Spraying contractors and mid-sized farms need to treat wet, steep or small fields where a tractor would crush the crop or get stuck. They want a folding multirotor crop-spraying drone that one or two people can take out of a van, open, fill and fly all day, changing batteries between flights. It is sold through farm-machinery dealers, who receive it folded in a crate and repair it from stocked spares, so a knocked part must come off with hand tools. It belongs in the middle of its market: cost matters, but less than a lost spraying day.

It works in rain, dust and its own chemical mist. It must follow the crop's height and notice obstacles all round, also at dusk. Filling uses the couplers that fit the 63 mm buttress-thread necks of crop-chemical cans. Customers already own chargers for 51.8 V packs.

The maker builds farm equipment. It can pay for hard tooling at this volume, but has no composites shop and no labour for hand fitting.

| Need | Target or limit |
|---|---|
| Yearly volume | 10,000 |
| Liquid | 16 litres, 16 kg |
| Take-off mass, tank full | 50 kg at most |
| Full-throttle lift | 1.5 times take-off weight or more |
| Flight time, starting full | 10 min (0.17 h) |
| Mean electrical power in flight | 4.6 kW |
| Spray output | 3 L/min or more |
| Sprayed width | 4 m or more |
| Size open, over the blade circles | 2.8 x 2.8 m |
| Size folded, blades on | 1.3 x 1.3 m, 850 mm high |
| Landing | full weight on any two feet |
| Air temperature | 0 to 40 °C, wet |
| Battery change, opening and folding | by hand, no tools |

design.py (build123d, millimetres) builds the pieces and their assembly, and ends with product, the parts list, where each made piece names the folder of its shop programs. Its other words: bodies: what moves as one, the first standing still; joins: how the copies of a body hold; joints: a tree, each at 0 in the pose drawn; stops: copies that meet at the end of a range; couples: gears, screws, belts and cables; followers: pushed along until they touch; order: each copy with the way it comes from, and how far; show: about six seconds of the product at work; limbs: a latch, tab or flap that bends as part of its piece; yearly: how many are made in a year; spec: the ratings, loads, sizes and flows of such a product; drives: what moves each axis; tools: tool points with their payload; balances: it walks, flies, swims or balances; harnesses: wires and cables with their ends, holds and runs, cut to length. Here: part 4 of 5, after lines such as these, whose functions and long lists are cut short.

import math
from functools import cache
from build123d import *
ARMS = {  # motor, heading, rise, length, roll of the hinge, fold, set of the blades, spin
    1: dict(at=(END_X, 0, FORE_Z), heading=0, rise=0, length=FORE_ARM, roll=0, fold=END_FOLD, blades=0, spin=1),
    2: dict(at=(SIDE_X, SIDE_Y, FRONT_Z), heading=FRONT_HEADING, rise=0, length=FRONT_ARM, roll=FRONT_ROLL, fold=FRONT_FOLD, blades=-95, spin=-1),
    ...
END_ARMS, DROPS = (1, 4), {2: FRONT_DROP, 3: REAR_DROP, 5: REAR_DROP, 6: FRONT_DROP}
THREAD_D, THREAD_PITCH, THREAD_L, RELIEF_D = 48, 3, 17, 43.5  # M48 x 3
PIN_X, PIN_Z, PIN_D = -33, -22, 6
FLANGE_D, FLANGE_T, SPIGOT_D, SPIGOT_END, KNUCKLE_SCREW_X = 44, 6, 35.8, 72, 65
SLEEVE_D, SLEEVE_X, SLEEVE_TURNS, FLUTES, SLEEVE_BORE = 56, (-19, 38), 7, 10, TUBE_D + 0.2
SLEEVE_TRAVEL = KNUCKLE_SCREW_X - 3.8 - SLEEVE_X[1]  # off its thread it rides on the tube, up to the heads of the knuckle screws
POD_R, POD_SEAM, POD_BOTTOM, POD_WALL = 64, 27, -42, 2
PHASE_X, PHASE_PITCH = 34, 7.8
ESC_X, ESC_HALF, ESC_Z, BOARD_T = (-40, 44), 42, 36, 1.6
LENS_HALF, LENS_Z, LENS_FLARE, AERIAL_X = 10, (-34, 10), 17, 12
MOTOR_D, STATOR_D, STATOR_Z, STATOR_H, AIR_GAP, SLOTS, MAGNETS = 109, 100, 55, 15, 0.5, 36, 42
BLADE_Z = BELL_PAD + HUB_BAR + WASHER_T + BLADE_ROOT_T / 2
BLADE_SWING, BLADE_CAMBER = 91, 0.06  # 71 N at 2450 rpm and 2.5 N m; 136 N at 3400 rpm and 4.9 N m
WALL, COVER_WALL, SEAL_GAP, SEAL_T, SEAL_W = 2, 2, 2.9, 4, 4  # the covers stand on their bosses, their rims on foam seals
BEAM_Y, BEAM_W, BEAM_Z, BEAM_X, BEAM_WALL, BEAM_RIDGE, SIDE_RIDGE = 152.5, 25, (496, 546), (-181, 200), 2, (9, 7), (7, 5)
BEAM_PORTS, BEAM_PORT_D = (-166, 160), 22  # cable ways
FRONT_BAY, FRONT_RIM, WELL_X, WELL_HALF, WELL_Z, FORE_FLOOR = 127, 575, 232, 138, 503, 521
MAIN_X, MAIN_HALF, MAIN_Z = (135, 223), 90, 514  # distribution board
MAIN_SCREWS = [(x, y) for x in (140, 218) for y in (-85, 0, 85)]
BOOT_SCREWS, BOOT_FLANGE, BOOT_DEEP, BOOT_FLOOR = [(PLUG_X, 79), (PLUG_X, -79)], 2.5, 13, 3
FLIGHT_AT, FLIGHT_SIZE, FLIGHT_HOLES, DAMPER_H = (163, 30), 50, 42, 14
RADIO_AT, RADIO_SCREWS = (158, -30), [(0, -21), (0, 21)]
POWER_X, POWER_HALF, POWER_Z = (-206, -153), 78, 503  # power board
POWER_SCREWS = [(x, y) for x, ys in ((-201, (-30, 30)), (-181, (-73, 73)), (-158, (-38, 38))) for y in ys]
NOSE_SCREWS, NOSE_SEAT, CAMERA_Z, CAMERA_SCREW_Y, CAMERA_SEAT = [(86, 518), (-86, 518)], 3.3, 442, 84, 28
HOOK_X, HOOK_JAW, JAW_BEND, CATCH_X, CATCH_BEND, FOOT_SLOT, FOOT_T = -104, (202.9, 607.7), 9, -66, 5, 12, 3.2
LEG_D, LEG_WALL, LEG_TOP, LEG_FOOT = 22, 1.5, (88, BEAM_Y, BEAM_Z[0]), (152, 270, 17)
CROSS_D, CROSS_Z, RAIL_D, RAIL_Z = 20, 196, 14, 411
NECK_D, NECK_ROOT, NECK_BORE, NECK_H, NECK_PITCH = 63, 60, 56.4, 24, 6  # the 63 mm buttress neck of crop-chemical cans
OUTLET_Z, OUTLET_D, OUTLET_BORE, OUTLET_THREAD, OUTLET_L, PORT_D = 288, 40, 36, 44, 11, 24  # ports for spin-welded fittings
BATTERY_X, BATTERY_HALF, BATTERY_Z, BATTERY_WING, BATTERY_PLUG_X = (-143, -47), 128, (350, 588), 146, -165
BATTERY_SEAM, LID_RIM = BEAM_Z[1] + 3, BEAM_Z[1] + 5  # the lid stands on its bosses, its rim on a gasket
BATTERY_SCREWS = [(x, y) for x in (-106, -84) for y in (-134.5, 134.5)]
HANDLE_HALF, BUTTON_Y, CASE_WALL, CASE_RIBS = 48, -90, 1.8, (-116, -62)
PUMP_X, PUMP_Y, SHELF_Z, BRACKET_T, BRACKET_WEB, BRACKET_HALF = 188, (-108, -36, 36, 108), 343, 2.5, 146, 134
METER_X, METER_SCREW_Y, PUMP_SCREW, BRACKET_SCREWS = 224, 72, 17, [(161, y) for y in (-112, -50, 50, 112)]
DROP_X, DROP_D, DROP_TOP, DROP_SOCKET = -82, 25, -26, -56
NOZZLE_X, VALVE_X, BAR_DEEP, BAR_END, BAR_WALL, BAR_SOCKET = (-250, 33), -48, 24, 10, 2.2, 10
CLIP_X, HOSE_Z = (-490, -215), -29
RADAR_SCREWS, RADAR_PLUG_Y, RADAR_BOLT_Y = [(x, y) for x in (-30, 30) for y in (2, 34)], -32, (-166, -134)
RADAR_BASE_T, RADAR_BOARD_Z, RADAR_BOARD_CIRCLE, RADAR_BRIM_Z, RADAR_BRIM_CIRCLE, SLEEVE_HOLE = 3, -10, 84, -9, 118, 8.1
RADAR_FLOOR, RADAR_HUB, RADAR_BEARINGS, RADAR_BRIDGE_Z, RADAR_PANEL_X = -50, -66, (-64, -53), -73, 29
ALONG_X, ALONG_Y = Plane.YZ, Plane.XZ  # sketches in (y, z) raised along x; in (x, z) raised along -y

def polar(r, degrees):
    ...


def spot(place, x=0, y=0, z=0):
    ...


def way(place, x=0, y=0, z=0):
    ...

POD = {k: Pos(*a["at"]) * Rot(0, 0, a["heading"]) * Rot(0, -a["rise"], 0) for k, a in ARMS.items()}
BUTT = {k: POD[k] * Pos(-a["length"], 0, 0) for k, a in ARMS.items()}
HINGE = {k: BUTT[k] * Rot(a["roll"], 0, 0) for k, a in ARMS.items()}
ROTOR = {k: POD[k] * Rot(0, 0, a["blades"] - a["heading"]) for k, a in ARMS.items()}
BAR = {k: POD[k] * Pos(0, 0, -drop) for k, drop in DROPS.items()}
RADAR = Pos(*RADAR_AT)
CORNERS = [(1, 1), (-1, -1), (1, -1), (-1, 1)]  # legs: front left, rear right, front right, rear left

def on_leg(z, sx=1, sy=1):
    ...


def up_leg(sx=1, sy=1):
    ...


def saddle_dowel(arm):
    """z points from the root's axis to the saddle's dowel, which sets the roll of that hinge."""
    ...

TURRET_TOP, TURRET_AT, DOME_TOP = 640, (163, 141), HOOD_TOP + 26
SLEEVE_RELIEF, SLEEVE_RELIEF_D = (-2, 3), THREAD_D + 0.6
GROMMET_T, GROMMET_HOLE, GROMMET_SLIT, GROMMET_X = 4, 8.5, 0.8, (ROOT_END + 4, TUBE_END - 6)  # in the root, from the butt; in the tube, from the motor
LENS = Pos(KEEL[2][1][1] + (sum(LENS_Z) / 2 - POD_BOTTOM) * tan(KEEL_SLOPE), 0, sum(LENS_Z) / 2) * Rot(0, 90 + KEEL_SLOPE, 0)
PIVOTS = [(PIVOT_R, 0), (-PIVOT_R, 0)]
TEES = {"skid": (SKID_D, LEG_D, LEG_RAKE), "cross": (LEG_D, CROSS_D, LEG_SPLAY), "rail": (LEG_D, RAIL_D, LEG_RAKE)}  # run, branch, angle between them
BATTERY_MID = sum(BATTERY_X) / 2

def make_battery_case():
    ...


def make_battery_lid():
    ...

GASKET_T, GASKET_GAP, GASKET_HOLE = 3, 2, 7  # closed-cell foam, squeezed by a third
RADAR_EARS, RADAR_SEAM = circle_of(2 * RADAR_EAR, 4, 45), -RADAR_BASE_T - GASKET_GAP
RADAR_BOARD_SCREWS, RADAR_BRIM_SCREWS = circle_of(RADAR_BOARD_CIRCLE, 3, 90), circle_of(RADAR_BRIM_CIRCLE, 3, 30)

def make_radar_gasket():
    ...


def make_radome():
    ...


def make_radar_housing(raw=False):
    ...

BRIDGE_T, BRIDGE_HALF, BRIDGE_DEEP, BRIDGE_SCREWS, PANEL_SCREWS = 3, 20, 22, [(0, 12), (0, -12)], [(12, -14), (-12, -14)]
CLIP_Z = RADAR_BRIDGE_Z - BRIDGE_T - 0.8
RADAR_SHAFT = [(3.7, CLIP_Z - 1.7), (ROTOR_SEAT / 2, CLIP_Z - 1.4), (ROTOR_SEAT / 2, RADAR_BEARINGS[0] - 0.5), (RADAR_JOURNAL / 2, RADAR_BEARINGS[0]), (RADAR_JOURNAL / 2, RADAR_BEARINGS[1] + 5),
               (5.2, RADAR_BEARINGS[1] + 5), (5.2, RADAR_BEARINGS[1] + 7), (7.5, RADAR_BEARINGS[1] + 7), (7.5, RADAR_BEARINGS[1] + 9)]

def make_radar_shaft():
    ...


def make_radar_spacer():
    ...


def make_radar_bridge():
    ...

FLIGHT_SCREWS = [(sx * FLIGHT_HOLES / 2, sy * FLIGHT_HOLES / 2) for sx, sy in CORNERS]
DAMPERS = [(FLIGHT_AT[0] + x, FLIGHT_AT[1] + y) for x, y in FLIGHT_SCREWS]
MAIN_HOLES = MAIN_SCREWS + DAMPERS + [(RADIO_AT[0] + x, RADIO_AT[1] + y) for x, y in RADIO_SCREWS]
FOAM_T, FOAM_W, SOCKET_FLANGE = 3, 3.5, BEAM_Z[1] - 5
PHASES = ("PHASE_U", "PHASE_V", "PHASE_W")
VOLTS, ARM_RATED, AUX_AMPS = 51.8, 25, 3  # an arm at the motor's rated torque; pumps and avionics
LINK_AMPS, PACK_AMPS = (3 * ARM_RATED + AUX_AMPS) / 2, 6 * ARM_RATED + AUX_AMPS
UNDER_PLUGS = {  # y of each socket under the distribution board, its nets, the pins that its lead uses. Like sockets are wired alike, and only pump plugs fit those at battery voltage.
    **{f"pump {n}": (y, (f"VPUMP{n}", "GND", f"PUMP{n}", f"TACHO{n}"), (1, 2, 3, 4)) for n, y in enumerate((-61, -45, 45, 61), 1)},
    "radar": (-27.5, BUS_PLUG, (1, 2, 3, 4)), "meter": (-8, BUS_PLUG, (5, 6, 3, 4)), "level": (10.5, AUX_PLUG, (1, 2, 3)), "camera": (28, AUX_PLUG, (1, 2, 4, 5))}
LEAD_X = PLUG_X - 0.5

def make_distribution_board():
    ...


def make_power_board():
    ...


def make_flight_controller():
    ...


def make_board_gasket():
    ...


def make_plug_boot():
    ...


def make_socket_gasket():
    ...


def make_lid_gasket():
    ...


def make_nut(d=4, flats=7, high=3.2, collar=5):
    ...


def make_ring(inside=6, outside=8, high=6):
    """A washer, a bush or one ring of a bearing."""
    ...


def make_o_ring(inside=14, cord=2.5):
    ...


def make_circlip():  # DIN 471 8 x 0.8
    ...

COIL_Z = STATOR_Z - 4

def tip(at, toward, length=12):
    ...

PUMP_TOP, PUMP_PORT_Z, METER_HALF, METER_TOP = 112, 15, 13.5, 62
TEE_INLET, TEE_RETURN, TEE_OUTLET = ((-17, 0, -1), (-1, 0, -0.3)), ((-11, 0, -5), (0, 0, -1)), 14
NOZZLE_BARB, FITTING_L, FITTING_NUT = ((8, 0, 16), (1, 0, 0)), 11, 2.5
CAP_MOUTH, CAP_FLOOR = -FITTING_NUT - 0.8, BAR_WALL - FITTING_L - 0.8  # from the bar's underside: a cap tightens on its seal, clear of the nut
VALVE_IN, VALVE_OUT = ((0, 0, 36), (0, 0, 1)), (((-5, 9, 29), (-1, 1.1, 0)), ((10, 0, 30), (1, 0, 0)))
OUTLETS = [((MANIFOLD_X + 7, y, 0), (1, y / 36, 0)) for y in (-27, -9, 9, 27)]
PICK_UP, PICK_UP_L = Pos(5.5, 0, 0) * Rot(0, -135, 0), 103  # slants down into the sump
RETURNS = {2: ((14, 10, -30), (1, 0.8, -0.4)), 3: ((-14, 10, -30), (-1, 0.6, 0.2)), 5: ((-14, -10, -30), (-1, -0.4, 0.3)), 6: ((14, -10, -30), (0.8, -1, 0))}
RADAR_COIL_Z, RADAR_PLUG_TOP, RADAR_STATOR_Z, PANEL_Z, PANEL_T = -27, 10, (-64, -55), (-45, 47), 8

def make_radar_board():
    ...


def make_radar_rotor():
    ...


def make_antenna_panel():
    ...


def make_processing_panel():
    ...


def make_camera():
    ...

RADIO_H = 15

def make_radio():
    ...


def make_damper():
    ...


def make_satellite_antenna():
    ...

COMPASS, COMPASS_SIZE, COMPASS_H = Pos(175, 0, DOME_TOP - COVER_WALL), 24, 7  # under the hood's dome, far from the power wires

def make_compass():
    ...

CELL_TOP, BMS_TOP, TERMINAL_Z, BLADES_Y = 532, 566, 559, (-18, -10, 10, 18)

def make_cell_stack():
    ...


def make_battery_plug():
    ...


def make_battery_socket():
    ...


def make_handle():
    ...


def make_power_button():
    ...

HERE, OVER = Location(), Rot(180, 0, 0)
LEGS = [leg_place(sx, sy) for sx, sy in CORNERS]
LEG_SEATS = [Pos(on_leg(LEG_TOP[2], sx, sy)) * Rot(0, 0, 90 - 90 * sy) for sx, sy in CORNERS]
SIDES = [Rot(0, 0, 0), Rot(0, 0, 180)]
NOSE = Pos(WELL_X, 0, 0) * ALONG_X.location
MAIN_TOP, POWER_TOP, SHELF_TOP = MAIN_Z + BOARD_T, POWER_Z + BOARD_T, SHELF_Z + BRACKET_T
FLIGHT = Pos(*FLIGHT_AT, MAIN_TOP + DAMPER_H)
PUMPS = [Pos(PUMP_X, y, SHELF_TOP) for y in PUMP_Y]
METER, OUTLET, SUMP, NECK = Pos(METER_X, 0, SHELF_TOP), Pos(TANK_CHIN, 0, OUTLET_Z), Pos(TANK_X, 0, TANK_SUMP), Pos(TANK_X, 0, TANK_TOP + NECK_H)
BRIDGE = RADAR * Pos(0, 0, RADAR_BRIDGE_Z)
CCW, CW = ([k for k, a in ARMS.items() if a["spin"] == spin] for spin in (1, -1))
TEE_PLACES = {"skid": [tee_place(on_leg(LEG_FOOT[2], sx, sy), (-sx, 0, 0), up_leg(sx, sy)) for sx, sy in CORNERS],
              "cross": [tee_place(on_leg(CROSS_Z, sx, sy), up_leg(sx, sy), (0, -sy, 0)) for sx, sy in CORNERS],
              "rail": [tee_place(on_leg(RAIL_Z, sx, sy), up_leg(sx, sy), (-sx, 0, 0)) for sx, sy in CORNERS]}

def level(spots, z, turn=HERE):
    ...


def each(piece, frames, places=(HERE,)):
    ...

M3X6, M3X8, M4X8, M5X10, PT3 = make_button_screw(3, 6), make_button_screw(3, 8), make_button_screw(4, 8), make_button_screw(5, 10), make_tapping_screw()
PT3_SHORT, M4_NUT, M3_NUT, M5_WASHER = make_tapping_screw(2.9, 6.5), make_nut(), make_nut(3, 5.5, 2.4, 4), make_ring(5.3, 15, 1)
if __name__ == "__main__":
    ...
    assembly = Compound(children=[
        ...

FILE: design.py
        *each(M4X8, [RADAR], level(RADAR_SCREWS, BRACKET_T)),  # Radar base screw
        RADAR * Pos(0, 0, -RADAR_BASE_T - GASKET_T) * make_radar_gasket(),  # Radar gasket-1
        RADAR * make_radome(),  # Radome-1
        *each(M3X6, [RADAR], level(RADAR_EARS, RADAR_SEAM - 3, OVER)),  # Radome screw
        RADAR * make_radar_board(),  # Radar base module-1
        RADAR * Pos(0, RADAR_PLUG_Y, -RADAR_BASE_T - 0.6) * make_o_ring(16, 1.5),  # Socket seal-1
        RADAR * make_radar_housing(),  # Radar housing-1
        *each(make_ring(10.7, 16, 5), [RADAR], [Pos(0, 0, z) for z in RADAR_BEARINGS]),  # Radar bearing outer
        *each(make_ring(8, 10.6, 5), [RADAR], [Pos(0, 0, z) for z in RADAR_BEARINGS]),  # Radar bearing inner
        RADAR * Pos(0, 0, RADAR_BEARINGS[0] + 5) * make_radar_spacer(),  # Radar spacer-1
        RADAR * make_radar_shaft(),  # Radar shaft-1
        RADAR * Pos(0, 0, RADAR_SHAFT[-1][1]) * make_ring(5, 28, RADAR_COIL_Z - 1.5 - RADAR_SHAFT[-1][1]),  # Radar coil-1
        RADAR * Pos(0, 0, RADAR_STATOR_Z[0]) * make_ring(20.04, 41, RADAR_STATOR_Z[1] - RADAR_STATOR_Z[0]),  # Radar stator-1
        RADAR * make_radar_rotor(),  # Radar rotor-1
        BRIDGE * make_radar_bridge(),  # Radar bridge-1
        RADAR * Pos(0, 0, CLIP_Z) * make_circlip(),  # Radar circlip-1
        BRIDGE * make_antenna_panel(),  # Antenna panel-1
        BRIDGE * SIDES[1] * make_processing_panel(),  # Processing panel-1
        *each(M3X6, [RADAR * at for at in level(RADAR_BOARD_SCREWS, RADAR_BOARD_Z - BOARD_T, OVER) + level(RADAR_BRIM_SCREWS, RADAR_BRIM_Z - 2, OVER)] + [BRIDGE * at for at in level(BRIDGE_SCREWS, -BRIDGE_T, OVER)]
              + [BRIDGE * turn * ALONG_X.location * at for turn in SIDES for at in level(PANEL_SCREWS, RADAR_PANEL_X + 3)]),  # Radar screw

        HERE * make_battery_case(),  # Battery case-1
        Pos(0, 0, BATTERY_SEAM) * make_lid_gasket(),  # Lid gasket-1
        HERE * make_battery_lid(),  # Battery lid-1
        *each(PT3, level(BATTERY_SCREWS, BEAM_Z[1], OVER)),  # Battery screw
        HERE * make_cell_stack(),  # Cell stack-1
        HERE * make_battery_plug(),  # Battery plug-1
        Pos(BATTERY_MID, 0, BATTERY_Z[1]) * make_handle(),  # Battery handle-1
        *each(M5X10, level([(BATTERY_MID, s * HANDLE_HALF) for s in (1, -1)], BATTERY_Z[1] - 2.5, OVER)),  # Handle screw
        Pos(BATTERY_MID, BUTTON_Y, BATTERY_Z[1]) * make_power_button(),  # Power button-1
        Pos(BATTERY_MID, BUTTON_Y, BATTERY_Z[1]) * make_nut(7, 10, 1.8, 0),  # Button nut-1
        HERE * make_battery_socket(),  # Battery socket-1
        Pos(0, 0, SOCKET_FLANGE) * make_socket_gasket(),  # Socket gasket-1
        Pos(0, 0, POWER_Z) * make_power_board(),  # Power board-1
        Pos(0, 0, MAIN_Z) * make_distribution_board(),  # Distribution board-1
        Pos(0, 0, MAIN_Z - FOAM_T) * make_board_gasket(),  # Board gasket-1
        HERE * make_plug_boot(),  # Plug boot-1
        *each(M4X8, level(BOOT_SCREWS, WELL_Z - BOOT_FLANGE, OVER)),  # Boot screw
        *each(M3X8, level(MAIN_SCREWS, MAIN_TOP) + level(POWER_SCREWS, POWER_TOP)),  # Board screw
        FLIGHT * make_flight_controller(),  # Flight controller-1
        *each(make_damper(), level(DAMPERS, MAIN_TOP)),  # Damper
        *each(M3_NUT, level(DAMPERS, MAIN_Z, OVER)),  # Damper nut
        Pos(*RADIO_AT, MAIN_TOP) * make_radio(),  # Radio module-1
        *each(M3X6, [FLIGHT * at for at in level(FLIGHT_SCREWS, BOARD_T)] + level(MAIN_HOLES[-2:], MAIN_Z, OVER)),  # Module screw
        *each(make_satellite_antenna(), level([(TURRET_AT[0], s * TURRET_AT[1]) for s in (1, -1)], TURRET_TOP - COVER_WALL)),  # Satellite antenna
        COMPASS * make_compass(),  # Compass-1
        NOSE * make_camera(),  # Camera-1
        *each(M3X6, [NOSE], level([(s * CAMERA_SCREW_Y, CAMERA_Z) for s in (1, -1)], CAMERA_SEAT + COVER_WALL)),  # Camera screw
    ])


# ======================================================== The product
BLACK, GREY, ANODISED, COATED, STEEL = "#1c1d21 plastic", "#33363c plastic", "#1e1f23 anodised", "#222328 paint", "blackened steel"
NYLON, CAST, EXTRUDED, SHEET, THIN = "PA6-GF30", "aluminium A380", "aluminium 6061-T6", "aluminium 5052-H32", "aluminium 7075-T6"
TUBES = dict(zip(ARMS, ("Fore tube", "Front left tube", "Rear left tube", "Aft tube", "Rear right tube", "Front right tube")))
PITCH = {3: 0.5, 4: 0.7, 5: 0.8}
UP, DOWN = (0, 0, 1), (0, 0, -1)
PEAK_THRUST = 136  # N a rotor at full throttle; 72 in hover with a full tank


def made(name, material, finish, folder=None, **more):
    return {name: {"folder": folder or name.lower().replace(" ", "_"), "material": material, "finish": finish, **more}}


def bought(name, sold_as, finish, grams=None, material=None, **more):
    return {name: {"bought": sold_as, "finish": finish, **({"grams": grams} if grams else {}), **({"material": material} if material else {}), **more}}


def fasteners(sold_as, *names):
    return {name: {"bought": sold_as, "finish": STEEL, "material": "stainless steel 304"} for name in names}


def thread(d, z0, z1, at=((0, 0),), male=False, pitch=None, on=HERE):
    return [{"male": male, "d": d, "pitch": pitch or PITCH[d], "from": spot(on, x, y, z0), "to": spot(on, x, y, z1)} for x, y in at]


def copies(name, first, last=None):
    """copies("Leg", 4): all four; copies("Leg", 2, 3): the second and third."""
    return [f"{name}-{k}" for k in (range(first, last + 1) if last else range(1, first + 1))]


def share(name, k, count):
    """The kth lot of so many copies."""
    return copies(name, (k - 1) * count + 1, k * count)


def side(name, arm, count=1):
    return share(name, list(DROPS).index(arm) + 1, count)


def blades(arm):
    return share("Blade CCW", CCW.index(arm) + 1, 2) if arm in CCW else share("Blade CW", CW.index(arm) + 1, 2)


LENSES = dict(zip((1, 2, 6, 3, 4, 5), copies("Front lens", 3) + copies("Rear lens", 3)))
ROOTS = dict(zip((*END_ARMS, *DROPS), copies("End hinge root", 2) + copies("Side hinge root", 4)))
POD_CAPS = dict(zip((*END_ARMS, *DROPS), copies("Clamp cap", 7, 8) + copies("Drop cap", 4)))
DROP_TUBES = dict(zip((2, 6, 3, 5), copies("Front drop tube", 2) + copies("Rear drop tube", 2)))
AERIALS = {2: 1, 6: 2}
LEG_SOCKETS = copies("Leg socket A", 2) + copies("Leg socket B", 2)
MOTOR = "frameless brushless outrunner motor 10015, 75 rpm/V, 58.8 V, 2400 W, sensorless"
PUMP = "diaphragm pump 1.2 L/min with brushless motor 51.8 V 25 W, driver and Hall sensors"
RADAR_MOTOR = "frameless brushless outrunner motor 4108, 24 V, with Hall encoder"
LOCKED = " with thread lock patch"
PATCHED = " with nylon patch DIN 267-28"  # dry and reusable: for the sizes that bear on ASA or PC-ABS
X_AXIS = ALONG_X.location

PIECES = {
    **made("Front frame", CAST, COATED), **made("Rear frame", CAST, COATED), **made("Left beam", EXTRUDED, ANODISED), **made("Right beam", EXTRUDED, ANODISED), **made("Beam plug", "rubber EPDM", "black rubber"),
    **made("Hood", "ASA", BLACK), **made("Rear cover", "ASA", BLACK), **made("Nose cover", "ASA", "#e8481c plastic"), **made("Arm hook", NYLON, BLACK), **made("Battery catch", "PA6", BLACK), **made("Bay block", NYLON, BLACK),
    **made("Right bay block", NYLON, BLACK), **made("Arm clip", NYLON, BLACK), **made("Phase grommet", "silicone", "black rubber"), **made("Plug boot", "rubber EPDM", "black rubber"),
    **{name: made(name, EXTRUDED, "#8c2c1e anodised", threads=thread(THREAD_D, 0, -THREAD_L, male=True, pitch=THREAD_PITCH, on=X_AXIS))[name] for name in ("End hinge root", "Side hinge root")},
    **made("Lock sleeve", NYLON, BLACK, threads=thread(THREAD_D, SLEEVE_X[0], SLEEVE_RELIEF[0], pitch=THREAD_PITCH)),
    **made("Clamp cap", CAST, COATED), **made("Drop cap", CAST, COATED), **made("Knuckle", CAST, COATED), **made("Lead cover", "ASA", BLACK),
    **{name: made(name, THIN, ANODISED)[name] for name in (*TUBES.values(), "Front drop tube", "Rear drop tube", "Leg", "Skid", "Cross tube", "Guide rail")},
    **made("Motor mount", CAST, COATED), **made("Pod cover", NYLON, BLACK), **made("Front lens", "PC", "#ff3c1e plastic", "lamp_lens"), **made("Rear lens", "PC", "#55585e plastic", "lamp_lens"),
    **made("Motor base", CAST, COATED), **made("Shaft spacer", THIN, "aluminium"),
    **made("Motor shaft", "stainless steel 420", "stainless steel"), **made("Motor bell", CAST, COATED),
    **made("Propeller hub", CAST, COATED), **made("Clamp plate", EXTRUDED, ANODISED), **made("Blade CCW", NYLON, BLACK), **made("Blade CW", NYLON, BLACK),
    **made("Leg socket A", CAST, COATED), **made("Leg socket B", CAST, COATED), **made("Foot", "rubber EPDM", "black rubber"),
    **{name: made(name, NYLON, BLACK)[name] for kind in TEES for name in (f"{kind.title()} tee cap", f"{kind.title()} tee body")},
    **made("Tank", "HDPE", "#e6e6dc plastic"), **made("Tank cap", "PP", BLACK), **made("Cap seal", "rubber FKM", "black rubber"),  # the tank's grade is UV-stabilised
    **made("Pump bracket", SHEET, ANODISED), **made("Spray bar", NYLON, GREY), **made("Hose clip", "rubber EPDM", "black rubber"),
    **made("Radar bracket", SHEET, ANODISED), **made("Radar base", CAST, COATED), **made("Radar gasket", "foam", "black foam"), **made("Radome", "ASA", "#20242e plastic"),
    **made("Radar housing", CAST, "aluminium"), **made("Radar spacer", EXTRUDED, "aluminium"), **made("Radar shaft", "stainless steel 303", "stainless steel"), **made("Radar bridge", SHEET, "aluminium"),
    **made("Battery case", CAST, "#44474d paint"), **made("Battery lid", "PC-ABS V0", GREY),
    **{name: made(name, "FR4", "green plastic")[name] for name in ("Speed controller", "Distribution board", "Power board", "Flight controller")},
    **made("Thermal pad", "silicone", "grey rubber"), **{name: made(name, "foam", "black foam")[name] for name in ("Board gasket", "Socket gasket", "Lid gasket", "Hood seal", "Rear seal")},
    **made("Root grommet", "rubber EPDM", "black rubber"), **made("Tube grommet", "rubber EPDM", "black rubber"),

    **fasteners("ISO4762 M4x12" + LOCKED, "Clamp screw"), **fasteners("ISO4762 M4x35", "Leg bolt"), **fasteners("ISO4762 M4x30", "Radar bolt"), **fasteners("ISO10642 M4x12" + LOCKED, "Motor screw"),
    **fasteners("ISO7380 M3x6" + PATCHED, "Controller screw", "Radar screw", "Module screw", "Camera screw", "Radome screw"), **fasteners("ISO7380 M3x8" + PATCHED, "Pod screw", "Cover screw", "Board screw"), **fasteners("ISO7380 M3x12", "Nose screw"),
    **fasteners("ISO7380 M4x5" + LOCKED, "Knuckle screw"), **fasteners("ISO7380 M4x8" + PATCHED, "Beam screw", "Socket screw", "Pump screw", "Drop screw", "Radar base screw", "Bracket screw", "Block screw", "Boot screw"),
    **fasteners("ISO7380 M4x25" + LOCKED, "Hub screw"), **fasteners("ISO7380 M5x10" + LOCKED, "Shaft screw"), **fasteners("ISO7380 M5x10" + PATCHED, "Handle screw"), **fasteners("ISO7380 M5x12" + LOCKED, "Frame screw"),
    **fasteners("TAPPING 2.9x6.5", "Lead cover screw", "Bar screw"), **fasteners("TAPPING 2.9x9.5", "Battery screw"), **fasteners("TAPPING 2.9x13", "Tee screw"),
    **fasteners("ISO2338 4x8", "Dowel"),
    **fasteners("ISO10511 M3", "Nose nut", "Damper nut"), **fasteners("ISO10511 M4", "Leg nut", "Radar nut"), **fasteners("ISO7040 M5", "Hinge nut"),
    **bought("Hinge pin", "shoulder screw 6 x 40, M5, ISO 7379, class 12.9, zinc flake ISO 10683, shoulder to size after coating", "steel", 13, "alloy steel 42CrMo4", threads=thread(5, -2.4, -9.5, male=True)),
    **bought("Pivot screw", "shoulder screw 6 x 16, M5, ISO 7379, class 12.9, zinc flake ISO 10683, shoulder to size after coating, with thread lock patch", STEEL, 7.3, "alloy steel 42CrMo4", threads=thread(5, -2.4, -9.5, male=True)),
    **bought("Hinge bush", "wrapped composite bush 6.35 x 7.94 x 6.35", "steel", 1, "mild steel strip with sintered bronze and PTFE lining"), **bought("Hinge washer", "spacer washer 5.3 x 10 x 2.5", "stainless steel", 1.1, "stainless steel 304"),
    **bought("Friction washer", "ptfe washer 6.4 x 22 x 0.5", "white plastic", 0.4, "PTFE"), **bought("Friction ring", "ORING 14x2.5", "black rubber", material="rubber EPDM"),
    **{name: bought(name, "large washer ISO7093 M5, 15 x 1", "stainless steel", 1.2, "stainless steel 304")[name] for name in ("Shaft washer", "Frame washer")},
    **bought("Radar washer", "large washer ISO7093 M4, 12 x 1", "stainless steel", 0.8, "stainless steel 304"), **bought("Crush sleeve", "aluminium round spacer M4 x 20, plain, outside 8", "aluminium", 1.9, "aluminium"),
    **bought("Radar circlip", "shaft circlip DIN 471 8 x 0.8, groove 7.6 x 0.9", STEEL, 0.24, "spring steel", flexible=True), **bought("Socket seal", "ORING 16x1.5", "black rubber", material="rubber FKM"),
    **bought("Motor bearing outer", "BEARING 6001", "steel"), **bought("Motor bearing inner", "BEARING 6001", "steel"), **bought("Radar bearing outer", "BEARING 688", "steel"), **bought("Radar bearing inner", "BEARING 688", "steel"),
    **bought("Wave washer", "wave spring washer 23 x 27.4 x 0.3 for 28 mm bearings, 40 N", "steel", 0.4, "stainless spring steel 301", flexible=True),
    **bought("Stator", MOTOR, "copper", 290, "copper"), **bought("Magnet ring", MOTOR, "#2c2e34 paint", 125, "mild steel"),
    **bought("Link antenna", "2.4 and 5.8 GHz whip antenna, bulkhead stud", BLACK, 9, "TPU", threads=thread(6, 8, 0, male=True, pitch=1)), **fasteners("ISO4035 M6", "Antenna nut"),
    **bought("Satellite antenna", "GNSS RTK patch antenna 35 mm, self-adhesive", BLACK, 24), **bought("Camera", "FPV camera with two LED spotlights, 12 V 8 W, IP67", BLACK, 70, threads=thread(3, CAMERA_SEAT, CAMERA_SEAT - 5, [(s * CAMERA_SCREW_Y, CAMERA_Z) for s in (1, -1)])),
    **bought("Radio module", "video and control link with dual-antenna RTK receiver and compass port, 12 V 4 W", "aluminium", 42, threads=thread(3, 0, 7, RADIO_SCREWS)),
    **bought("Compass", "three-axis compass module, I2C, 3.3 V, potted, self-adhesive", BLACK, 5),
    **bought("Damper", "silicone vibration mount 7 x 14, M3 stud and tapped hole", "#3c64b4 plastic", 1.5, threads=thread(3, 0, -6, male=True) + thread(3, DAMPER_H, DAMPER_H - 5.2)),
    **bought("Pump case", PUMP, BLACK, 190, "PP", threads=thread(4, 0, 8, [(0, PUMP_SCREW), (0, -PUMP_SCREW)])), **bought("Pump rotor", PUMP, "steel", 55),
    **bought("Flow meter", "four-channel electromagnetic flow meter 12 V 1 W, 0.25 to 5 L/min, push-in inlets with FKM seals", BLACK, 210, "PP", threads=thread(4, 0, 8, [(0, METER_SCREW_Y), (0, -METER_SCREW_Y)])),
    **bought("Hose tee", "reducing tee with barbed tails for PU hose 8x5, 8x5 and 6x4", BLACK, 3, "PP"), **bought("Vent", "snap-in membrane breather vent 10", BLACK, 2, "PP"),
    **bought("Tank breather", "snap-in tank breather 10 with two-way FKM umbrella, opens at 5 mbar inward and 20 outward, 10 L/min at 10 mbar", BLACK, 2, "PP"),
    **bought("Nozzle body", "nozzle body with no-drip check valve, tail for PU hose 6x4", BLACK, 9, "PP", threads=thread(12, 0.4 - BAR_WALL, -FITTING_L, male=True, pitch=1)),
    **bought("Nozzle tip", "flat-fan nozzle tip 110-01, 0.45 L/min at 4 bar", BLACK, 1, "acetal (POM)"), **bought("Nozzle cap", "nozzle cap M12 x 1", BLACK, 4, "acetal (POM)", threads=thread(12, CAP_MOUTH, CAP_FLOOR - 1, pitch=1)),
    **bought("Fitting nut", "panel nut M12 x 1", BLACK, 0.5, "acetal (POM)", threads=thread(12, 0, FITTING_NUT, pitch=1)), **bought("Fitting seal", "flat seal 6 x 10.4 x 1", "black rubber", 0.1, "rubber FKM"),
    **bought("Bleed valve", "three-port bleed valve, tails for PU hose 6x4", BLACK, 16, "PP", threads=thread(12, 0.4 - BAR_WALL, -FITTING_L, male=True, pitch=1)),
    **bought("Valve cap", "knurled cap of the bleed valve", BLACK, 7, "PP", threads=thread(12, CAP_MOUTH, CAP_FLOOR, pitch=1)),
    **bought("Tank outlet", "quick-coupling plug with FKM seal, four tails for PU hose 8x5, level sensor 12 V and M8 socket", "#e6e6dc plastic", 28, "PP"),
    **bought("Outlet boss", "spin-weld tank boss M44 x 2", "#e6e6dc plastic", 8, "HDPE", threads=thread(OUTLET_THREAD, OUTLET_L, 2.5, male=True, pitch=2, on=X_AXIS)),
    **bought("Outlet nut", "ribbed union nut M44 x 2", "#e6e6dc plastic", 8, "PP", threads=thread(OUTLET_THREAD, 3.5, OUTLET_L + 1, pitch=2, on=X_AXIS)), **bought("Outlet seal", "flat seal 36 x 41.5 x 1.5", "black rubber", 0.9, "rubber FKM"),
    **bought("Strainer", "flanged suction tube with 100-mesh strainer and self-closing coupling socket", GREY, 22, "PP"),
    **bought("Return valve", "block of four separate one-way relief valves 5 bar, tails for PU hose 8x5, quick-coupling plug with FKM seal", BLACK, 45, "PP"),
    **bought("Sump socket", "spin-weld self-closing coupling socket", BLACK, 24, "HDPE"),
    **bought("Radar base module", "radar interface with motor driver, Hall inputs, power coil, data radio on its axis and M12 socket, 24 V 15 W", "#1e3c2a plastic", 70), **bought("Radar coil", "wireless power receiver coil in a 28 mm ferrite pot, with a data aerial on its axis", "copper", 26),

    **bought("Radar stator", RADAR_MOTOR, "copper", 40), **bought("Radar rotor", RADAR_MOTOR, STEEL, 34, threads=thread(3, RADAR_BRIDGE_Z, RADAR_HUB - 1, BRIDGE_SCREWS)),
    **bought("Antenna panel", "24 GHz radar antenna module", "#d8d2b8 plastic", 75), **bought("Processing panel", "radar signal processing module with data radio", "green plastic", 75),
    **bought("Cell stack", "14S lithium pouch battery 51.8 V 17.5 Ah with heat spreaders, protection board, CAN fuel gauge, thermistor, 200 A fuse and interlocked switch", "aluminium", 5500),
    **bought("Battery plug", "battery plug with four recessed power contacts and three signal contacts, 60 V 200 A", BLACK, 60, "PBT-GF30 V0"), **bought("Battery socket", "board header with four blades and three signal pins, 60 V 200 A", BLACK, 70, "PBT-GF30 V0"),
    **bought("Battery handle", "bridge handle 96, M5", BLACK, 28, NYLON, threads=thread(5, 0, 10, [(0, HANDLE_HALF), (0, -HANDLE_HALF)])),
    **bought("Power button", "sealed panel push button M7 with charge lamp, 60 V 0.5 A", BLACK, 4, threads=thread(7, 3, -2.5, male=True, pitch=0.75)),
    **bought("Button nut", "panel nut M7 x 0.75", "stainless steel", 0.6, "stainless steel 304", threads=thread(7, 0, 1.8, pitch=0.75)),
}


def put(what, toward=None, travel=30, place=HERE, **more):
    return {"put": [what] if isinstance(what, str) else list(what), **({"from": way(place, *toward), "travel": travel} if toward else {}), **more}


def group(name, steps, *way_in, **more):
    return [{"group": name, "steps": steps}, put("@" + name, *way_in, **more)]


def motor_steps(k):
    pod, rotor = POD[k], ROTOR[k]
    rings = lambda n: [f"Motor bearing outer-{2 * k - 1 + n}", f"Motor bearing inner-{2 * k - 1 + n}"]
    return [put(f"Motor base-{k}"), put(rings(1), DOWN, 40, pod), put(f"Shaft spacer-{k}", DOWN, 30, pod), put(rings(0), DOWN, 20, pod), put(f"Stator-{k}", UP, 40, pod),
            *group(f"bell {k}", [put(f"Motor bell-{k}"), put(f"Magnet ring-{k}", DOWN, 20, rotor), put(f"Motor shaft-{k}", UP, 50, rotor)], UP, 50, pod),
            put(f"Shaft washer-{k}", DOWN, 15, pod), put(f"Shaft screw-{k}", DOWN, 20, pod)]


def bar_steps(k):
    pod = POD[k]
    return [put(side("Spray bar", k)), put(side("Nozzle body", k, 2) + side("Bleed valve", k), UP, 45, pod),
            *(put(what, DOWN, 20, pod) for what in (side("Fitting nut", k, 3), side("Fitting seal", k, 3), side("Nozzle tip", k, 2), side("Nozzle cap", k, 2) + side("Valve cap", k))),
            put(DROP_TUBES[k], UP, 30, pod), put(side("Bar screw", k), (0, 1, 0), 15, pod)]


def arm_steps(k):
    pod, hinge, out, back = POD[k], HINGE[k], (1, 0, 0), (-1, 0, 0)
    knuckle = [put(f"Knuckle-{k}"), put(f"Hinge bush-{2 * k - 1}", (0, -1, 0), 25, hinge), put(f"Hinge bush-{2 * k}", (0, 1, 0), 25, hinge)]
    drive = [put(f"Motor mount-{k}"), put(f"Wave washer-{k}", UP, 10, pod), *group(f"motor {k}", motor_steps(k), UP, 20, pod), put(share("Motor screw", k, 4), DOWN, 30, pod), put(f"Thermal pad-{k}", DOWN, 45, pod),
             put(f"Phase grommet-{k}", DOWN, 45, pod), put(f"Speed controller-{k}", DOWN, 45, pod), put(share("Controller screw", k, 4), DOWN, 20, pod)]
    steps = [put(f"{TUBES[k]}-1"), put(f"Tube grommet-{k}", out, 15, pod), put(f"Lock sleeve-{k}", back, 50, pod), *group(f"knuckle {k}", knuckle, back, 110, pod),
             put(f"Knuckle screw-{2 * k - 1}", (0, 1, 0), 15, hinge), put(f"Knuckle screw-{2 * k}", (0, -1, 0), 15, hinge)]
    if k in DROPS:
        steps += [put(side("Hose clip", k, 2)[0], out, 460, pod), put(side("Hose tee", k), back, 20, pod), put(side("Hose clip", k, 2)[1], out, 180, pod)]
    steps += [*group(f"drive {k}", drive, UP, 40, pod), *group(f"pod cap {k}", [put(POD_CAPS[k]), put(f"Dowel-{k + 6}", UP, 30, pod)], DOWN, 30, pod), put(share("Clamp screw", k + 6, 4), UP, 20, pod),
              put(f"Lead cover-{k}", UP, 30, pod), put(share("Lead cover screw", k, 2), UP, 35, pod)]
    if k in DROPS:
        steps += [*group(f"spray bar {k}", bar_steps(k), DOWN, 40, pod), put(side("Drop screw", k), (0, 1, 0), 20, pod)]
    return steps


def pod_steps(k):
    aerial = [put(f"Link antenna-{AERIALS[k]}", DOWN, 15, POD[k]), put(f"Antenna nut-{AERIALS[k]}", UP, 80, POD[k])] if k in AERIALS else []
    return [*group(f"pod cover {k}", [put(f"Pod cover-{k}"), put(LENSES[k], UP, 15, POD[k] * LENS), *aerial], DOWN, 60, POD[k]), put(share("Pod screw", k, 2), DOWN, 35, POD[k])]


def propeller_steps(k):
    washers = share("Friction washer", k, 4)
    return [put(what, UP, 35, POD[k]) for what in (f"Propeller hub-{k}", washers[:2], blades(k), share("Friction ring", k, 2), washers[2:], f"Clamp plate-{k}", share("Hub screw", k, 4), share("Pivot screw", k, 2))]


def tee_steps(kind):
    steps = []
    for n, place in enumerate(TEE_PLACES[kind], 1):
        steps += [put(f"{kind.title()} tee body-{n}", DOWN, 16, place), put(f"{kind.title()} tee cap-{n}", UP, 16, place), put(share("Tee screw", 4 * list(TEES).index(kind) + n, 3), UP, 20, place)]
    return steps


def listed(steps):
    return [name for step in steps for name in (listed(step["steps"]) if "group" in step else step["put"]) if name[0] != "@"]


RADAR_SPINDLE = [put("Radar shaft-1"), put(["Radar bearing outer-2", "Radar bearing inner-2"], DOWN, 35)]  # goes into the lower bearing, whose inner ring stands on an anvil inside the lip
RADAR_DRIVE = [put("Radar housing-1"), put(["Radar bearing outer-1", "Radar bearing inner-1"], UP, 70), put("Radar spacer-1", UP, 70), *group("radar spindle", RADAR_SPINDLE, UP, 80),
               put("Radar stator-1", DOWN, 20), put("Radar coil-1", UP, 50), put("Radar rotor-1", DOWN, 30)]
RADAR_STEPS = [put("Radar base-1"), put("Socket seal-1", DOWN, 15), put("Radar base module-1", DOWN, 30), put(copies("Radar screw", 3), DOWN, 20), *group("radar drive", RADAR_DRIVE, DOWN, 80), put(copies("Radar screw", 4, 6), DOWN, 20),
               put("Radar bridge-1", DOWN, 20), put(copies("Radar screw", 7, 8) + ["Radar circlip-1"], DOWN, 30), put("Antenna panel-1", (1, 0, 0), 50), put(copies("Radar screw", 9, 10), (1, 0, 0), 20),
               put("Processing panel-1", (-1, 0, 0), 50), put(copies("Radar screw", 11, 12), (-1, 0, 0), 20), put("Radar gasket-1", DOWN, 130), put("Radome-1", DOWN, 130),
               put(copies("Radome screw", 4), DOWN, 20), put("Radar bracket-1", UP, 20), put(copies("Radar base screw", 4), UP, 25)]
TANK_STEPS = [put("Tank-1"), put("Sump socket-1", DOWN, 20), put("Outlet boss-1", (1, 0, 0), 40),
              *group("strainer", [put("Strainer-1"), put("Outlet seal-1", path=[[-6, 0, 0], [-90, 0, -90]])], DOWN, 135, PICK_UP), put("Outlet nut-1", (1, 0, 0), 25),
              *group("cap", [put("Tank cap-1"), put("Cap seal-1", DOWN, 25), put("Tank breather-1", UP, 10)], path=[[0, 0, 3 * NECK_PITCH], [0, 0, 22]], lead=NECK_PITCH, at=spot(NECK))]
BATTERY_LID = [put("Battery lid-1"), put("Battery handle-1", UP, 10), put(copies("Handle screw", 2), DOWN, 55), put("Power button-1", DOWN, 55), put("Button nut-1", UP, 15)]
BATTERY_STEPS = [put("Battery case-1"), put("Vent-1", DOWN, 10), put("Cell stack-1", UP, 220), put("Battery plug-1", UP, 30), put("Lid gasket-1", UP, 30),
                 *group("battery lid", BATTERY_LID, UP, 40), put(copies("Battery screw", 4), DOWN, 20)]
PUMP_STEPS = [put("Pump bracket-1"), *(put([f"Pump case-{n}", f"Pump rotor-{n}"], path=[[0, 0, 15], [80, 0, 0]]) for n in range(1, 5)), put("Flow meter-1", (1, 0, 0), 30), put(copies("Pump screw", 10), DOWN, 20)]
AVIONICS = [put("Distribution board-1"), put(copies("Damper", 4) + ["Radio module-1"], UP, 15), put(copies("Damper nut", 4) + copies("Module screw", 5, 6), DOWN, 15), put("Flight controller-1", UP, 15),
            put(copies("Module screw", 4), UP, 15)]
ORDER = [
    put("Front frame-1"), put(["Left beam-1", "Right beam-1"], DOWN, 60), *(put(copies(name, 4), UP, 45) for name in ("Frame washer", "Frame screw")),
    put("Rear frame-1", DOWN, 60), *(put(copies(name, 5, 8), DOWN, 35) for name in ("Frame washer", "Frame screw")), put(copies("Beam plug", 2), (1, 0, 0), 15),
    *(step for n, (leg, seat) in enumerate(zip(LEGS, LEG_SEATS), 1) for step in (
        put(LEG_SOCKETS[n - 1], DOWN, 50), put(share("Socket screw", 2 * n - 1, 2), DOWN, 15), put(share("Socket screw", 2 * n, 2), (0, 1, 0), 15, seat),
        put(f"Leg-{n}", DOWN, 60, leg), put(f"Leg bolt-{n}", (1, 0, 0), 40, leg), put(f"Leg nut-{n}", (-1, 0, 0), 15, leg))),
    put("Guide rail-1", (0, 1, 0)), put("Guide rail-2", (0, -1, 0)), *tee_steps("rail"), put("Cross tube-1", (1, 0, 0)), put("Cross tube-2", (-1, 0, 0)), *tee_steps("cross"), put(copies("Skid", 2), DOWN, 20), *tee_steps("skid"),
    *(put(f"Foot-{n}", (sx, 0, 0), 60) for n, (sx, sy) in enumerate(CORNERS, 1)),
    *(step for k in ARMS for step in (
        put(f"Dowel-{k}", DOWN, 70, saddle_dowel(k)), put(ROOTS[k], DOWN, 70, saddle_dowel(k)),
        put(f"Clamp cap-{k}", UP, 45, BUTT[k]), put(share("Clamp screw", k, 4), DOWN, 45 if ARMS[k]["at"][0] > 0 else 65, BUTT[k]))),
    *group("nose", [put("Nose cover-1"), put("Camera-1", (-1, 0, 0), 50), put(copies("Camera screw", 2), (1, 0, 0), 20)], path=[[35, 0, 0], [0, 0, -110]]),
    put(copies("Nose screw", 2), (1, 0, 0), 55), put(copies("Nose nut", 2), path=[[-6, 0, 0], [0, 0, 70]]),
    put("Board gasket-1", UP, 80), *group("avionics", AVIONICS, UP, 90), *group("power inlet", [put("Power board-1"), put("Battery socket-1", UP, 10)], UP, 60), put(copies("Board screw", 12), UP, 30),
    put("Plug boot-1", DOWN, 20), put(copies("Boot screw", 2), DOWN, 20), *group("pumps", PUMP_STEPS, DOWN, 30), put(copies("Bracket screw", 4), DOWN, 20), *group("radar", RADAR_STEPS, DOWN, 25), put(copies("Crush sleeve", 4), UP, 25),
    put(copies("Radar bolt", 4), DOWN, 40), put(copies("Radar washer", 4), UP, 20), put(copies("Radar nut", 4), UP, 20),
    *(step for k in ARMS for step in (*group(f"arm {k}", arm_steps(k), (1, 0, 0), 60, POD[k]), put(f"Hinge pin-{k}", (0, 1, 0), 55, HINGE[k]),
                                      *(put(f"{name}-{k}", (0, -1, 0), 15, HINGE[k]) for name in ("Hinge washer", "Hinge nut")),
                                      put(f"Root grommet-{k}", path=[[7 * v for v in way(BUTT[k], -1)], [0, 0, 60]]))),
    *(step for k in ARMS for step in pod_steps(k)),
    put(["Hood seal-1", "Rear seal-1"], UP, 60), *group("hood", [put("Hood-1"), put([*copies("Satellite antenna", 2), "Compass-1"], DOWN, 70)], UP, 40), put("Socket gasket-1", UP, 15), put("Rear cover-1", UP, 40), put(copies("Cover screw", 6), UP, 50),
    put([*copies("Arm hook", 2), "Battery catch-1", "Bay block-1", "Right bay block-1"], UP, 50), put(copies("Beam screw", 5, 12), UP, 25), put(copies("Arm clip", 2), DOWN, 20), put(copies("Beam screw", 4), DOWN, 20),
    put(copies("Block screw", 2), (0, 1, 0), 15), put(copies("Block screw", 3, 4), (0, -1, 0), 15),
    *group("tank", TANK_STEPS, UP, 500), put("Tank outlet-1", (1, 0, 0), 15), put("Return valve-1", DOWN, 15),
    *(step for k in ARMS for step in propeller_steps(k)), *group("battery", BATTERY_STEPS, UP, 300)]

BODIES, JOINS, JOINTS, STOPS, DRIVES = {"frame": ["Front frame-1"]}, [], [], [], []
FOLDS_FIRST, STOW_SKEW = {2: (3, 4), 6: (5, 4)}, {3: -80, 5: 80}  # rear blades trail, to pass under the front arms and their hoses; they are not turned in afterwards
RESTS = {1: ["Knuckle-1", ROOTS[1]], 2: [f"{TUBES[2]}-1", "Arm hook-1"], 3: [f"{TUBES[3]}-1", "Arm clip-1"], 4: ["Knuckle-4", ROOTS[4]], 5: [f"{TUBES[5]}-1", "Arm clip-2"], 6: [f"{TUBES[6]}-1", "Arm hook-2"]}


def stowed(k):
    """Sleeve off its thread, blades laid back along the arm."""
    return {f"lock {k}.turn": 360 * SLEEVE_TURNS, f"rotor {k}": (ARMS[k]["heading"] - ARMS[k]["blades"] + 90 + STOW_SKEW.get(k, 0)) % 360, f"blade {k}a": 90, f"blade {k}b": -90}


for k, arm in ARMS.items():
    inner, outer, rings, washers = share("Motor bearing inner", k, 2), share("Motor bearing outer", k, 2), share("Friction ring", k, 2), share("Friction washer", k, 4)
    spinning = [*(f"{name}-{k}" for name in ("Motor bell", "Magnet ring", "Motor shaft", "Shaft spacer", "Shaft washer", "Shaft screw")), *inner,
                *(name for name in listed(propeller_steps(k)) if name not in blades(k) + rings)]
    BODIES[f"arm {k}"] = [name for name in listed(arm_steps(k) + pod_steps(k)) if name not in (*spinning, f"Lock sleeve-{k}")]
    BODIES[f"sleeve {k}"], BODIES[f"rotor {k}"] = [f"Lock sleeve-{k}"], spinning
    tray = "Front frame-1" if arm["at"][0] > 0 else "Rear frame-1"
    JOINS += [[f"Knuckle-{k}", f"{TUBES[k]}-1", "glue"], *([bush, f"Knuckle-{k}", "press"] for bush in share("Hinge bush", k, 2)), [f"Dowel-{k}", tray, "press"], [f"Dowel-{k + 6}", POD_CAPS[k], "press"],
              *([half, ROOTS[k], "clamp"] for half in (f"Clamp cap-{k}", tray)), *([half, f"{TUBES[k]}-1", "clamp"] for half in (POD_CAPS[k], f"Motor mount-{k}")),
              [f"Root grommet-{k}", ROOTS[k], "press"], [f"Tube grommet-{k}", f"{TUBES[k]}-1", "press"], [LENSES[k], f"Pod cover-{k}", "glue"], [f"Stator-{k}", f"Motor base-{k}", "glue"],
              [f"Magnet ring-{k}", f"Motor bell-{k}", "glue"], [f"Motor shaft-{k}", f"Motor bell-{k}", "press"], [outer[1], f"Motor base-{k}", "press"], *([ring, f"Motor shaft-{k}", "press"] for ring in inner)]
    first = {name: value for other in FOLDS_FIRST.get(k, ()) for name, value in {**stowed(other), f"fold {other}": ARMS[other]["fold"]}.items()}
    JOINTS += [{"name": f"fold {k}", "type": "hinge", "on": "frame", "moves": f"arm {k}", "at": spot(HINGE[k], PIN_X, 0, PIN_Z), "axis": way(HINGE[k], y=1), "range": [0, arm["fold"]],
                "after": {**first, **stowed(k)}, "holds_by": [f"Lock sleeve-{k}", ROOTS[k]]},  # when spread; folded, the side arms snap into their hooks and clips, and the end arms hang by their weight
               {"name": f"lock {k}", "type": "turn-slide", "on": f"arm {k}", "moves": f"sleeve {k}", "at": spot(HINGE[k]), "axis": way(HINGE[k], x=1), "range": [0, SLEEVE_TRAVEL],
                "holds_by": "hand"},  # screwed hand-tight onto the knuckle's flange, it holds by its self-locking thread; off the thread it slides freely
               {"name": f"rotor {k}", "type": "hinge", "on": f"arm {k}", "moves": f"rotor {k}", "at": spot(POD[k], z=STATOR_Z), "axis": way(POD[k], z=1)}]
    STOPS += [{"joint": f"fold {k}", "at": 0, "between": [f"Knuckle-{k}", ROOTS[k]]}, {"joint": f"fold {k}", "at": arm["fold"], "between": RESTS[k]},
              *({"joint": f"lock {k}.slide", "at": at, "between": [f"Lock sleeve-{k}", other]} for at, other in ((0, f"Knuckle-{k}"), (SLEEVE_TRAVEL, f"Knuckle screw-{2 * k}")))]
    DRIVES += [{"joint": f"rotor {k}", "by": [f"Stator-{k}", f"Magnet ring-{k}"], "rated": 3.5, "peak": 6, "speed": 3400 * 6}]
    for letter, name, ring, washer, pivot in zip("ab", blades(k), rings, washers[2:], PIVOTS):
        BODIES[f"blade {k}{letter}"] = [name, ring]
        JOINTS += [{"name": f"blade {k}{letter}", "type": "hinge", "on": f"rotor {k}", "moves": f"blade {k}{letter}", "at": spot(ROTOR[k], *pivot, BLADE_Z), "axis": way(POD[k], z=1),
                    "range": [-BLADE_SWING, BLADE_SWING], "holds_by": [ring, washer]}]
        STOPS += [{"joint": f"blade {k}{letter}", "at": end, "between": [name, f"Propeller hub-{k}"]} for end in (-BLADE_SWING, BLADE_SWING)]
    if k in DROPS:
        JOINS += [*([clip, f"{TUBES[k]}-1", "press"] for clip in side("Hose clip", k, 2)), [*side("Hose tee", k), side("Hose clip", k, 2)[0], "press"],
                  [DROP_TUBES[k], POD_CAPS[k], "glue"], [DROP_TUBES[k], *side("Spray bar", k), "glue"]]
for n, (sx, sy) in enumerate(CORNERS, 1):
    skid, cross, rail = f"Skid-{1 + (sy < 0)}", f"Cross tube-{1 + (sx < 0)}", f"Guide rail-{1 + (sy < 0)}"
    JOINS += [[f"Foot-{n}", skid, "press"], *([f"{kind} tee {half}-{n}", tube, "clamp"] for kind, other in (("Skid", skid), ("Cross", cross), ("Rail", rail))
                                             for half in ("body", "cap") for tube in (f"Leg-{n}", other))]
    BODIES[f"pump shaft {n}"] = [f"Pump rotor-{n}"]
    JOINTS += [{"name": f"pump {n}", "type": "hinge", "on": "frame", "moves": f"pump shaft {n}", "at": spot(PUMPS[n - 1], z=80), "axis": UP}]
    DRIVES += [{"joint": f"pump {n}", "by": [f"Pump case-{n}", f"Pump rotor-{n}"], "rated": 0.06, "peak": 0.15, "speed": 3000 * 6}]
JOINS += [["Beam plug-1", "Left beam-1", "press"], ["Beam plug-2", "Right beam-1", "press"], *([name, "Hood-1", "glue"] for name in (*copies("Satellite antenna", 2), "Compass-1")),
          ["Tank-1", "Left beam-1", "snap"], ["Tank-1", "Right beam-1", "snap"],
          ["Outlet boss-1", "Tank-1", "weld"], ["Sump socket-1", "Tank-1", "weld"], ["Tank outlet-1", "Strainer-1", "snap"], ["Return valve-1", "Sump socket-1", "snap"],
          ["Hood seal-1", "Front frame-1", "glue"], ["Rear seal-1", "Rear frame-1", "glue"], *([f"Phase grommet-{k}", f"Motor mount-{k}", "press"] for k in ARMS),
          ["Tank breather-1", "Tank cap-1", "snap"], ["Vent-1", "Battery case-1", "snap"], ["Cap seal-1", "Tank cap-1", "press"],
          ["Cell stack-1", "Battery case-1", "glue"], ["Battery plug-1", "Battery case-1", "glue"], ["Battery socket-1", "Power board-1", "solder"],  # the battery is changed as a whole
          ["Board gasket-1", "Front frame-1", "glue"], ["Socket gasket-1", "Battery socket-1", "glue"], ["Lid gasket-1", "Battery case-1", "glue"],  # the foam gaskets are self-adhesive
          ["Radar bearing outer-1", "Radar housing-1", "press"], *([name, "Radar shaft-1", "press"] for name in copies("Radar bearing inner", 2)),
          ["Radar stator-1", "Radar housing-1", "glue"], ["Radar rotor-1", "Radar shaft-1", "glue"], ["Radar coil-1", "Radar shaft-1", "glue"]]
BODIES["radar head"] = ["Radar rotor-1", "Radar shaft-1", "Radar spacer-1", "Radar coil-1", "Radar bridge-1", "Antenna panel-1", "Processing panel-1", *copies("Radar bearing inner", 2), *copies("Radar screw", 7, 12)]
BODIES["cap"], BODIES["battery"] = ["Tank cap-1", "Cap seal-1", "Tank breather-1"], listed(BATTERY_STEPS)
JOINTS += [{"name": "radar", "type": "hinge", "on": "frame", "moves": "radar head", "at": spot(RADAR, z=RADAR_BEARINGS[1]), "axis": UP},
           {"name": "filler", "type": "screw", "on": "frame", "moves": "cap", "at": spot(NECK), "axis": UP, "pitch": NECK_PITCH, "range": [0, 1080], "comes_out": True},
           {"name": "battery", "type": "slide", "on": "frame", "moves": "battery", "at": [BATTERY_MID, 0, BATTERY_SEAM], "axis": UP, "range": [0, 260], "comes_out": True,
            "after": {"catch": CATCH_BEND}, "holds_by": "hand"}]  # one hand opens the catch, the other lifts
STOPS += [{"joint": "battery", "at": 0, "between": ["Battery case-1", "Left beam-1"]}]
DRIVES += [{"joint": "radar", "by": ["Radar stator-1", "Radar rotor-1"], "rated": 0.05, "peak": 0.12, "speed": 900 * 6}]

# ======================================================== Wiring and hoses
# Rails    VBAT 51.8 V, 93 A in loaded hover and 153 A at rated torque: cells > protection board, 200 A fuse and switch (worked by the power button, which cuts all drives,
#          and open unless the pack is seated) > blade plug > power board > two AWG8 links of 39 A through the beams, each fused at 60 A > distribution board.
#          From it, 1 A each: +12V (flight controller, radio), +12V_AUX (camera, meter, level), +24V (radar).
# Rotors   one speed controller each behind a 40 A fuse, 15 A in hover, 25 A rated, and held by its shunt to 46 A for seconds: harnesses "Arm" (power, throttle, telemetry) and "Phases".
# Pumps    own drivers, 0.5 A behind a 2 A fuse each, with throttle and tacho: "Pump". They are slowed to the metered flow; the returns open only if a line blocks.
# Radar    driver and Hall inputs on its base module: "Radar", "Radar motor". Power reaches the head by two coils ("Radar coil"), data by two aerials on the axis ("Radar data").
# Sensors  battery gauge, flow meter and radar on CAN; level switch; camera and spotlights; two satellite and two link antennas on coax; a compass on the satellite receiver. There are no brakes and no fans.
MAIN, POWER, RADIO = "Distribution board-1", "Power board-1", Pos(*RADIO_AT, MAIN_TOP + RADIO_H)
ARM_SOCKETS = {1: (MAIN, 1), 2: (MAIN, 2), 6: (MAIN, 3), 3: (POWER, 1), 4: (POWER, 2), 5: (POWER, 3)}
FOLD_SLACK, COAX_D = 50, 1.4
ARM_TAILS = {1: (82, 50), 2: (105, 115, 208), 3: (48, 85), 4: (47, 40), 5: (48, 85), 6: (105, 115, 158)}  # root grommet to the power, signal and aerial sockets
COLOURS = ("white", "yellow", "blue", "green", "orange", "violet", "grey", "brown")


def on_board(board, number, **more):
    return {"board": board, "ref": f"J{number}", **more}


def end(on, by, place, at, out, **more):
    return {"on": on, "by": by, "at": spot(place, *at), "out": way(place, *out), **more}


def tail(on, place, port):
    return end(on, "fitting", place, tip(*port), port[1])


def hold(how, name, place, at, along):
    return {how: name, "at": spot(place, *at), "along": way(place, *along)}


def colour(net, k):
    return "black" if net == "GND" else "red" if net[0] == "+" or net.startswith(("VBAT", "VPUMP", "VARM", "LINK")) else COLOURS[k % len(COLOURS)]


def pin_to_pin(nets, size, amps, a="a", b="b"):
    return [[net, f"{a}.{k}", f"{b}.{k}", f"{size} {colour(net, k)}", amps] for k, net in enumerate(nets, 1)]


def loom(name, after, a, b, via, nets, size, amps, holds=None, **run):
    return {"name": name, "after": after, "ends": {"a": a, "b": b}, "holds": holds or {}, "runs": [{"via": ["a", *via, "b"], **run}], "wires": pin_to_pin(nets, size, amps)}


def line(name, kind, d, a, b, via, holds=None, after=None, **cable):
    return {"name": name, **({"after": after} if after else {}), "ends": {"a": a, "b": b}, "holds": holds or {}, "runs": [["a", *via, "b"]], "cables": [{"kind": kind, "d": d, "from": "a", "to": "b", **cable}]}


def unit_lead(name, unit, via, amps, holds=None):
    """Plugged in under the distribution board before the boot and the pumps go up."""
    y, nets, pins = UNDER_PLUGS[name]
    cores = [[nets[k - 1], str(k), str(n), colour(nets[k - 1], n), amps if n < 3 else 0.02] for n, k in enumerate(pins, 1)]
    plug = on_board(MAIN, 13 + list(UNDER_PLUGS).index(name), keyed="by the number of pins; like sockets are wired alike")
    boot = {**hold("by", "Plug boot-1", HERE, (LEAD_X, y, WELL_Z - BOOT_DEEP + BOOT_FLOOR / 2), DOWN), "after": "Plug boot-1"}
    return line(name.capitalize(), f"{len(pins)}x0.2 black cable", 4, plug, unit, [14.6, "boot", *via], {"boot": boot, **(holds or {})}, "Board screw-1", cores=cores)


def aerial_socket(x, s):
    return end("Radio module-1", "U.FL", RADIO, (x, 0, 0), UP, exit=[0, s, 0], keyed="by label")


def arm_harness(k):
    """Made complete on the bench: its plugs pass tube, knuckle and root, and the slit grommets go round it afterwards."""
    (board, socket), butt, pod, s = ARM_SOCKETS[k], BUTT[k], POD[k], math.copysign(1, ARMS[k]["at"][1])
    ends = {"feed": on_board(board, socket, keyed="by label and length"), "signal": on_board(board, socket + 3, keyed="by label and length"),
            "power": on_board(f"Speed controller-{k}", 1), "throttle": on_board(f"Speed controller-{k}", 2)}
    holds = {"root": hold("by", f"Root grommet-{k}", butt, (GROMMET_X[0], 0, 0), (1, 0, 0)), "tube": hold("by", f"Tube grommet-{k}", pod, (GROMMET_X[1], 0, 0), (1, 0, 0))}
    span = ARMS[k]["length"] + GROMMET_X[1] - GROMMET_X[0]
    runs = [*([plug, length, "root"] for plug, length in zip(("feed", "signal"), ARM_TAILS[k])),
            {"via": ["root", span + FOLD_SLACK, spot(butt), spot(butt, SPIGOT_END), "tube"], "cover": "sleeve"}, ["tube", 60, "power"], ["tube", 50, "throttle"]]
    wires = pin_to_pin(("GND", f"VARM{k}>VBAT"), "AWG12 silicone", ARM_RATED, "feed", "power") + pin_to_pin((f"MOTOR{k}>THROTTLE", "TELEMETRY", "GND"), "AWG26", 0.02, "signal", "throttle")
    cables = []
    if k in AERIALS:
        ends.update(radio=aerial_socket(9 + 4 * s, s), aerial=end(f"Link antenna-{AERIALS[k]}", "U.FL", pod, (AERIAL_X, 0, POD_BOTTOM + 8), UP, exit=way(pod, -1)))
        runs += [["radio", ARM_TAILS[k][2], [190, s * 70, 560], "root"], ["tube", 105, "aerial"]]
        cables += [{"kind": "coax", "d": COAX_D, "from": "radio", "to": "aerial"}]
    return {"name": f"Arm {k}", "after": f"Hinge nut-{k}", "ends": ends, "holds": holds, "runs": runs, "wires": wires, "cables": cables}


def through_beam(s, z):
    middle = sum(BEAM_Z) / 2
    (back, front), inner = BEAM_PORTS, BEAM_Y - BEAM_W / 2
    return [[back, s * inner, middle + z], *([x, s * BEAM_Y, middle + 2 * z] for x in (back + 30, back / 3, front / 3, front - 30)), [front, s * inner, middle + z]]


def hose(name, a, b, via, holds=None, kind="8x5 white", after=None):
    return line(name, "PU hose " + kind, int(kind[0]), a, b, via, holds, after)


DROP_TIES = (-75, 100)  # drop hose: under the arm's axis, over the spray bar


def spray_hoses(k, n):
    """Tank > pump n > meter > tee on arm k > bleed valve > two nozzles, and the tee's return to the tank."""
    pod, bar, s, front = POD[k], BAR[k], round(math.copysign(1, ARMS[k]["at"][1])), ARMS[k]["at"][0] > 0
    (tee,), (valve,), nozzles = side("Hose tee", k), side("Bleed valve", k), side("Nozzle body", k, 2)
    at_tee, at_valve, with_arm = pod * Pos(CLIP_X[0], 0, HOSE_Z), bar * Pos(VALVE_X, 0, BAR_WALL - BAR_DEEP), {"after": f"Hinge nut-{k}"}
    path = lambda *points: [[x, s * y, z] for x, y, z in points]
    ties = {} if front else {"rail": {**hold("tie", f"Guide rail-{1 + (s < 0)}", HERE, (0, s * (on_leg(RAIL_Z).Y - 8), RAIL_Z + 8), (-1, 0, 0)), **with_arm}}
    feed = [325, *path((226, 170, 490), (232, 260, 515))] if front else [355, *path((222, 62, 468), (208, 128, 474), (165, 146, 462), (97, 146, 437)), "rail", 410, *path((-97, 146, 437), (-170, 160, 452), (-250, 260, 470))]
    # The front returns have slack for the rear arms, which push them inboard as they fold.
    back = [690, *path((280, 380, 428), (237, 270, 306), (183, 150, 194), (122, 60, 152))] if front else [592, *path((-274, 340, 445), (-205, 236, 344), (-100, 105, 238))]
    high, low = DROP_TIES[0], DROP_TIES[1] - DROPS[k]
    drop = {"clip": hold("by", side("Hose clip", k, 2)[1], pod, (CLIP_X[1], 0, HOSE_Z), (1, 0, 0)),
            **{name: hold("tie", DROP_TUBES[k], pod, (DROP_X, -s * (DROP_D / 2 + 3.2), z), DOWN) for name, z in (("upper", high), ("lower", low))}}
    return [hose(f"Suction {n}", tail("Tank outlet-1", OUTLET, OUTLETS[n - 1]), tail(f"Pump case-{n}", PUMPS[n - 1], ((0, 0, 0), DOWN)), [115 if front else 81]),
            hose(f"Feed {k}", tail("Flow meter-1", METER, ((0, PUMP_Y[n - 1], METER_TOP), UP)), {**tail(tee, at_tee, TEE_INLET), **with_arm}, feed, ties, after="Pump screw-1"),
            hose(f"Return {k}", tail(tee, at_tee, TEE_RETURN), tail("Return valve-1", SUMP, RETURNS[k]), back),
            hose(f"Drop {k}", end(tee, "fitting", at_tee, (TEE_OUTLET, 0, 0), (1, 0, 0)), tail(valve, at_valve, VALVE_IN),
                 [CLIP_X[1] - CLIP_X[0] - TEE_OUTLET + 1, "clip", 168, spot(pod, DROP_X - 40, -s * 18, HOSE_Z - 4), "upper", high - low + 0.3, "lower", 87], drop, "6x4 black"),
            *(hose(f"Nozzle {k}{letter}", tail(valve, at_valve, port), tail(nozzle, bar * Pos(x, 0, BAR_WALL - BAR_END) * turn, NOZZLE_BARB), [length], kind="6x4 white")
              for letter, port, nozzle, x, turn, length in zip("ab", VALVE_OUT, nozzles, NOZZLE_X, SIDES, (185, 39)))]


THREADED, ALIKE, CELLS = {"fitted_in_place": True}, {"keyed": "by length; all four are wired alike"}, Pos(BATTERY_MID, 0, TERMINAL_Z)
LEVEL_TIES = {"web": hold("tie", "Pump bracket-1", HERE, (BRACKET_WEB + BRACKET_T / 2, 29.7, 400), DOWN)}
RADAR_TIES = {"web": hold("tie", "Pump bracket-1", HERE, (BRACKET_WEB + BRACKET_T + 2.3, 9 - BRACKET_HALF, 440), (0, -1, -0.5)),
              **{name: hold("tie", "Leg-3", Pos(on_leg(z, 1, -1)), (*polar(LEG_D / 2 + 2.6, turn), 0), -up_leg(1, -1)) for name, z, turn in (("upper", 370, 30), ("lower", 310, 90))}}
HARNESSES = [
    *(arm_harness(k) for k in ARMS),
    *(loom(f"Phases {k}", f"Speed controller-{k}", end(f"Stator-{k}", "lead", POD[k], (PHASE_X, 0, COIL_Z), DOWN, row=way(POD[k], y=-1), pitch=PHASE_PITCH),
           on_board(f"Speed controller-{k}", 3, out=way(POD[k], z=1)), [15.7], PHASES, "AWG14 silicone", ARM_RATED) for k in ARMS),
    *(loom(name, "Board screw-1", on_board(POWER, n, **ALIKE), on_board(MAIN, n, **ALIKE, **THREADED), [398, *through_beam(s, -2)], ("GND", f"LINK{n - 6}>VBAT"), "AWG8 silicone", LINK_AMPS, cover="braid")
      for name, n, s in (("Left link", 7, 1), ("Right link", 8, -1))),
